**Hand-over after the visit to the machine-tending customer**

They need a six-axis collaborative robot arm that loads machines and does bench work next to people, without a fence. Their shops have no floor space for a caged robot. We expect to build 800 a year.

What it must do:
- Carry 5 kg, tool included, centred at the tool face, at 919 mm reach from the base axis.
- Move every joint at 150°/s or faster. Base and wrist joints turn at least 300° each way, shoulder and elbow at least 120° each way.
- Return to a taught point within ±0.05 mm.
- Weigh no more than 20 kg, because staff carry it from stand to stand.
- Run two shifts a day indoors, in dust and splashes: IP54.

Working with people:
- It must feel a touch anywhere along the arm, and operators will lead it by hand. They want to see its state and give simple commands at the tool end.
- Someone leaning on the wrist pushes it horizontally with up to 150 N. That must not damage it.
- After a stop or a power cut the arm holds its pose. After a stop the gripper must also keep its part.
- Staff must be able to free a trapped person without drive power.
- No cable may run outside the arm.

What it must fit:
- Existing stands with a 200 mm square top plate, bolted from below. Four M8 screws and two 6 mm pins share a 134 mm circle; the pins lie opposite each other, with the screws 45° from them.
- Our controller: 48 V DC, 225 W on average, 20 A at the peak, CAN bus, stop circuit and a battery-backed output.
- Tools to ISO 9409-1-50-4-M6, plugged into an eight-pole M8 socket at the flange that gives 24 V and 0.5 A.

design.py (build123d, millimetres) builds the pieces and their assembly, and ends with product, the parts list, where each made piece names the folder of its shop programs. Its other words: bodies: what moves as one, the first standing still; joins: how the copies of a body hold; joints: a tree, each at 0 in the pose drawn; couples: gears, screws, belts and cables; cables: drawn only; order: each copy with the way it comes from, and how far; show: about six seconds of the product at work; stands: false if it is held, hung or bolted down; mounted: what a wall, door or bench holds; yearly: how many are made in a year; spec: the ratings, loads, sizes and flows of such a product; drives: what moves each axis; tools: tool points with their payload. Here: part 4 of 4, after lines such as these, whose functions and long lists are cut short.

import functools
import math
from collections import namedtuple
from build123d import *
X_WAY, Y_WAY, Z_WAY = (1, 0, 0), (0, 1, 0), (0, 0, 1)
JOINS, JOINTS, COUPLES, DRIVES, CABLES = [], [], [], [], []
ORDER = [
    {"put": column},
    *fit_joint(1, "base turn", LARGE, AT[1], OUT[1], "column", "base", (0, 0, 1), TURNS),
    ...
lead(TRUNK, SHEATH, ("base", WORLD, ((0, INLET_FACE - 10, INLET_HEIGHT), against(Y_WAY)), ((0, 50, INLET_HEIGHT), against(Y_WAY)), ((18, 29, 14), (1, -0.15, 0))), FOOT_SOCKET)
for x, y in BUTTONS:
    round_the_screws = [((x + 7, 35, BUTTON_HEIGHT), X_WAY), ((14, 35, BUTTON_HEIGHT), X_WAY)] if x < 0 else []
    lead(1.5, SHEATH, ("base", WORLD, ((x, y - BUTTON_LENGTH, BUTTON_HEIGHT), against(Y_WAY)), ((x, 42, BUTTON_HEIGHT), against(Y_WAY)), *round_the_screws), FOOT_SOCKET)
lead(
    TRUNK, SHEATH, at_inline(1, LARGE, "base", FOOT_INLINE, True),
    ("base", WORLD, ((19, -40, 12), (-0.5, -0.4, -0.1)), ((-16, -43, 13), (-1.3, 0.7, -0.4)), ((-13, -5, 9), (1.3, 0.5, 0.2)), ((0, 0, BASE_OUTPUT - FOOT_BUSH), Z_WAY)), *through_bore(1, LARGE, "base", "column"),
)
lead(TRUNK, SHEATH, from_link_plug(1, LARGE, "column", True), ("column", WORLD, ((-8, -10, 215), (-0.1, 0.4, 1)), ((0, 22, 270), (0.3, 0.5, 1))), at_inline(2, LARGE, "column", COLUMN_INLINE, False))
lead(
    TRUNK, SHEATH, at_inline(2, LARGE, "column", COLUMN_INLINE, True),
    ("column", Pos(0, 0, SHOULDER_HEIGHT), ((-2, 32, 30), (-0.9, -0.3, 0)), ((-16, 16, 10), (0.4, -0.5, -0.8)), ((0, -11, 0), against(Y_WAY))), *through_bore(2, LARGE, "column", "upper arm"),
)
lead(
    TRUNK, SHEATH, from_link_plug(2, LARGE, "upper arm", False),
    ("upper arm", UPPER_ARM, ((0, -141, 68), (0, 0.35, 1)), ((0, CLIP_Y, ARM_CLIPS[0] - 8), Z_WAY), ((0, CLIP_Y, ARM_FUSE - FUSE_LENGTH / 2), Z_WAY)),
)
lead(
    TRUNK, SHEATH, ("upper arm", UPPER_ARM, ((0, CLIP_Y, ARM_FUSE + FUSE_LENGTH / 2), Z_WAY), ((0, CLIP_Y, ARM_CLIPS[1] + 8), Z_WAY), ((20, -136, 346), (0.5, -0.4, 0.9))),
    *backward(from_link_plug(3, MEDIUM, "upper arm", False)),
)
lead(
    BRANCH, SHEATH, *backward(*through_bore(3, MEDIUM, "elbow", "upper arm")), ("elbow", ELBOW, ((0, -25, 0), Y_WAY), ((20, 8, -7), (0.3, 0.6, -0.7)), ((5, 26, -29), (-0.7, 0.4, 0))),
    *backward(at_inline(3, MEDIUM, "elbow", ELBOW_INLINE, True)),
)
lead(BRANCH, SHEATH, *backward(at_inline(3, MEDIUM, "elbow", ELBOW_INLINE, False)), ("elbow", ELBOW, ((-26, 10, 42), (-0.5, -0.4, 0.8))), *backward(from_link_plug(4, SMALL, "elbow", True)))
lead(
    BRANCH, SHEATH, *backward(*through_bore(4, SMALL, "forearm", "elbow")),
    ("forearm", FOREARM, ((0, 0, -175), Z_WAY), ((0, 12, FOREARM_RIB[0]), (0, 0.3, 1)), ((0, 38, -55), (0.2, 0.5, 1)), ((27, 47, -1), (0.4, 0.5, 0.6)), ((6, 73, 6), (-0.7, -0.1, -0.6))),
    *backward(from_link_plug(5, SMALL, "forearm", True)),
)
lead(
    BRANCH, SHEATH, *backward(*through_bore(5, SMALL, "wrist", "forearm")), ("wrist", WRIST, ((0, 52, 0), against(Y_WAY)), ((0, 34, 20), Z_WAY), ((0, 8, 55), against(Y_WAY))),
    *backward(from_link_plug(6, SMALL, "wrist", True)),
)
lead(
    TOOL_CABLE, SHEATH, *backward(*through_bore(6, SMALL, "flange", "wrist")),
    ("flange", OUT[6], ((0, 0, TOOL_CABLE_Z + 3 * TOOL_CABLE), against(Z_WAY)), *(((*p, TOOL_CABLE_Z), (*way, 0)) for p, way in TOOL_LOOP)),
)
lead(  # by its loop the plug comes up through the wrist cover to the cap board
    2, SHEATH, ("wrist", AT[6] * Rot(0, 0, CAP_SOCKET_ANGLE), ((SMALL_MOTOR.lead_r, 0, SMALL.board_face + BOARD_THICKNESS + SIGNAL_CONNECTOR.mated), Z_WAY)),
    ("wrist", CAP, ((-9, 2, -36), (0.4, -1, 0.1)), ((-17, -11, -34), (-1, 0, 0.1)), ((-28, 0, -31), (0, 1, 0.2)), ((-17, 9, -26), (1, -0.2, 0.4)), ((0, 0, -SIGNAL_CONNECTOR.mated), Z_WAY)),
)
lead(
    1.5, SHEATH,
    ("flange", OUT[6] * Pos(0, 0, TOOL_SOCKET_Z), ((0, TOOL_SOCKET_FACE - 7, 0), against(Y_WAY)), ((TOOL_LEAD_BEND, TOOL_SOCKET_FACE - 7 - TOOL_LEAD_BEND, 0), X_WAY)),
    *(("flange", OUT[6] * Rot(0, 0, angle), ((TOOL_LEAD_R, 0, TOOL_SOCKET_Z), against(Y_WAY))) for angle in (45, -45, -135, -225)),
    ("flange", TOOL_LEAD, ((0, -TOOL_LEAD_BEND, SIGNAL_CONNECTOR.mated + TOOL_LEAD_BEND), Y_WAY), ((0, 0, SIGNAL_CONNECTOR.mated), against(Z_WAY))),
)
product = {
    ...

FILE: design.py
    # 48 V DC comes from the controller by the supply socket: 225 W in use, 20 A at the peak. The trunk cable (2 x 1.5 mm2, an auxiliary wire, an enable wire, a CAN FD pair and four
    #   release lines) runs through the bores of joints 1 and 2 to drives 1 to 3; a branch (2 x 0.75 mm2, one release line, else the same) goes on to drives 4 to 6.
    #   In-line sockets part it in the foot and behind the hatches of column and elbow. Four cores (auxiliary, ground, CAN) pass joint 6 to the tool board.
    # The controller holds the trunk's fuse, those of the auxiliary and the enable wire (1 A each), the soft start and the braking resistor. A 10 A fuse in the upper arm guards drive 3
    #   and the branch. The arm carries nothing over 48 V, and the socket's shell earths the foot.
    # Each drive board has bulk capacitors and a surge clamp on the 48 V. Its bridge feeds its motor by the red lead (3 x 1.5 mm2 at joints 1 to 3, 3 x 0.5 mm2 at joints 4 to 6, and the
    #   thermistor's pair): 12 A, and 19 A at the gear's peak torque, at joints 1 and 2; 7 and 11 A at joint 3; 3.4 and 7 A at joints 4 to 6. A difference amplifier reads each phase's shunt.
    # The auxiliary wire (48 V, 0.7 A) feeds each drive's 5 V (0.4 A) and 3.3 V, and the tool board.
    # The enable wire (48 V, 0.7 A) alone feeds the gate drivers' 12 V and, by the blue leads, the six brake coils, which each drive switches and a Zener diode clamps.
    #   The stop button on the controller's pendant opens it and the 48 V: all bridges shut and all brakes close, whatever a processor does or a turning motor feeds back.
    #   It leaves the auxiliary wire on, so that the gripper keeps its load and encoders, torque sensors and CAN stay alive.
    # A fifth signal pin brings 48 V from the controller's battery, behind a key switch, to the four buttons in the foot. While one is held, its line feeds and switches the coil of axis 1, 2
    #   or 3, or those of the wrist, with no other supply and no processor; the arm's weight must be held. The lines shift by one pin in each cable that leaves a large drive.
    # A 24 bit converter on each drive reads the torque sensor and its thermistor by the flex strip, to about 0.03 N m at the shoulder.
    # Two optical chips under each board face the code rings and need no cable. The motor's sets the commutation and the position; the output's, of 19 bits, finds the motor's turn at power-up.
    #   Each drive keeps its joint's turn in a ferroelectric memory, and the controller a copy; without power the brake holds the joint on that turn, and after a release the zero marks are checked.
    # Drive 6 feeds the cap's lamps and reads its three keys by the thin cable. The tool board, behind a fuse of its own, makes 24 V (0.6 A), two short-proof outputs and four inputs for the M8 socket.
    "cables": CABLES,
    "order": ORDER,
    "show": [
        {"move": {"base turn": 35, "shoulder": -65, "elbow": 20, "bend": 85}, "seconds": 1.4},
        {"move": {"shoulder": -85, "elbow": 25, "bend": 110, "tool": 90}, "seconds": 0.7},
        {"move": {"shoulder": -55, "elbow": 15, "bend": 70}, "seconds": 0.7},
        {"move": {"base turn": 150, "roll": 60, "tool": -270}, "seconds": 1.6},
        {"move": {"shoulder": -85, "elbow": 25, "roll": 0, "bend": 110}, "seconds": 0.9},
        {"move": {"base turn": 0, "shoulder": 0, "elbow": 0, "bend": 0, "tool": 0}, "seconds": 1.6},
    ],
    "stands": False,
    "mounted": ["Foot-1"],
    "spec": {"grams": 16500, "volts": 48, "watts": 225, "ip": 54, "mates": [["Tool flange-1", "PCD 50"]], "loads": [{"on": "Tool flange-1", "newtons": 50}, {"on": "Wrist cover-1", "newtons": 150, "way": X_WAY}]},
}
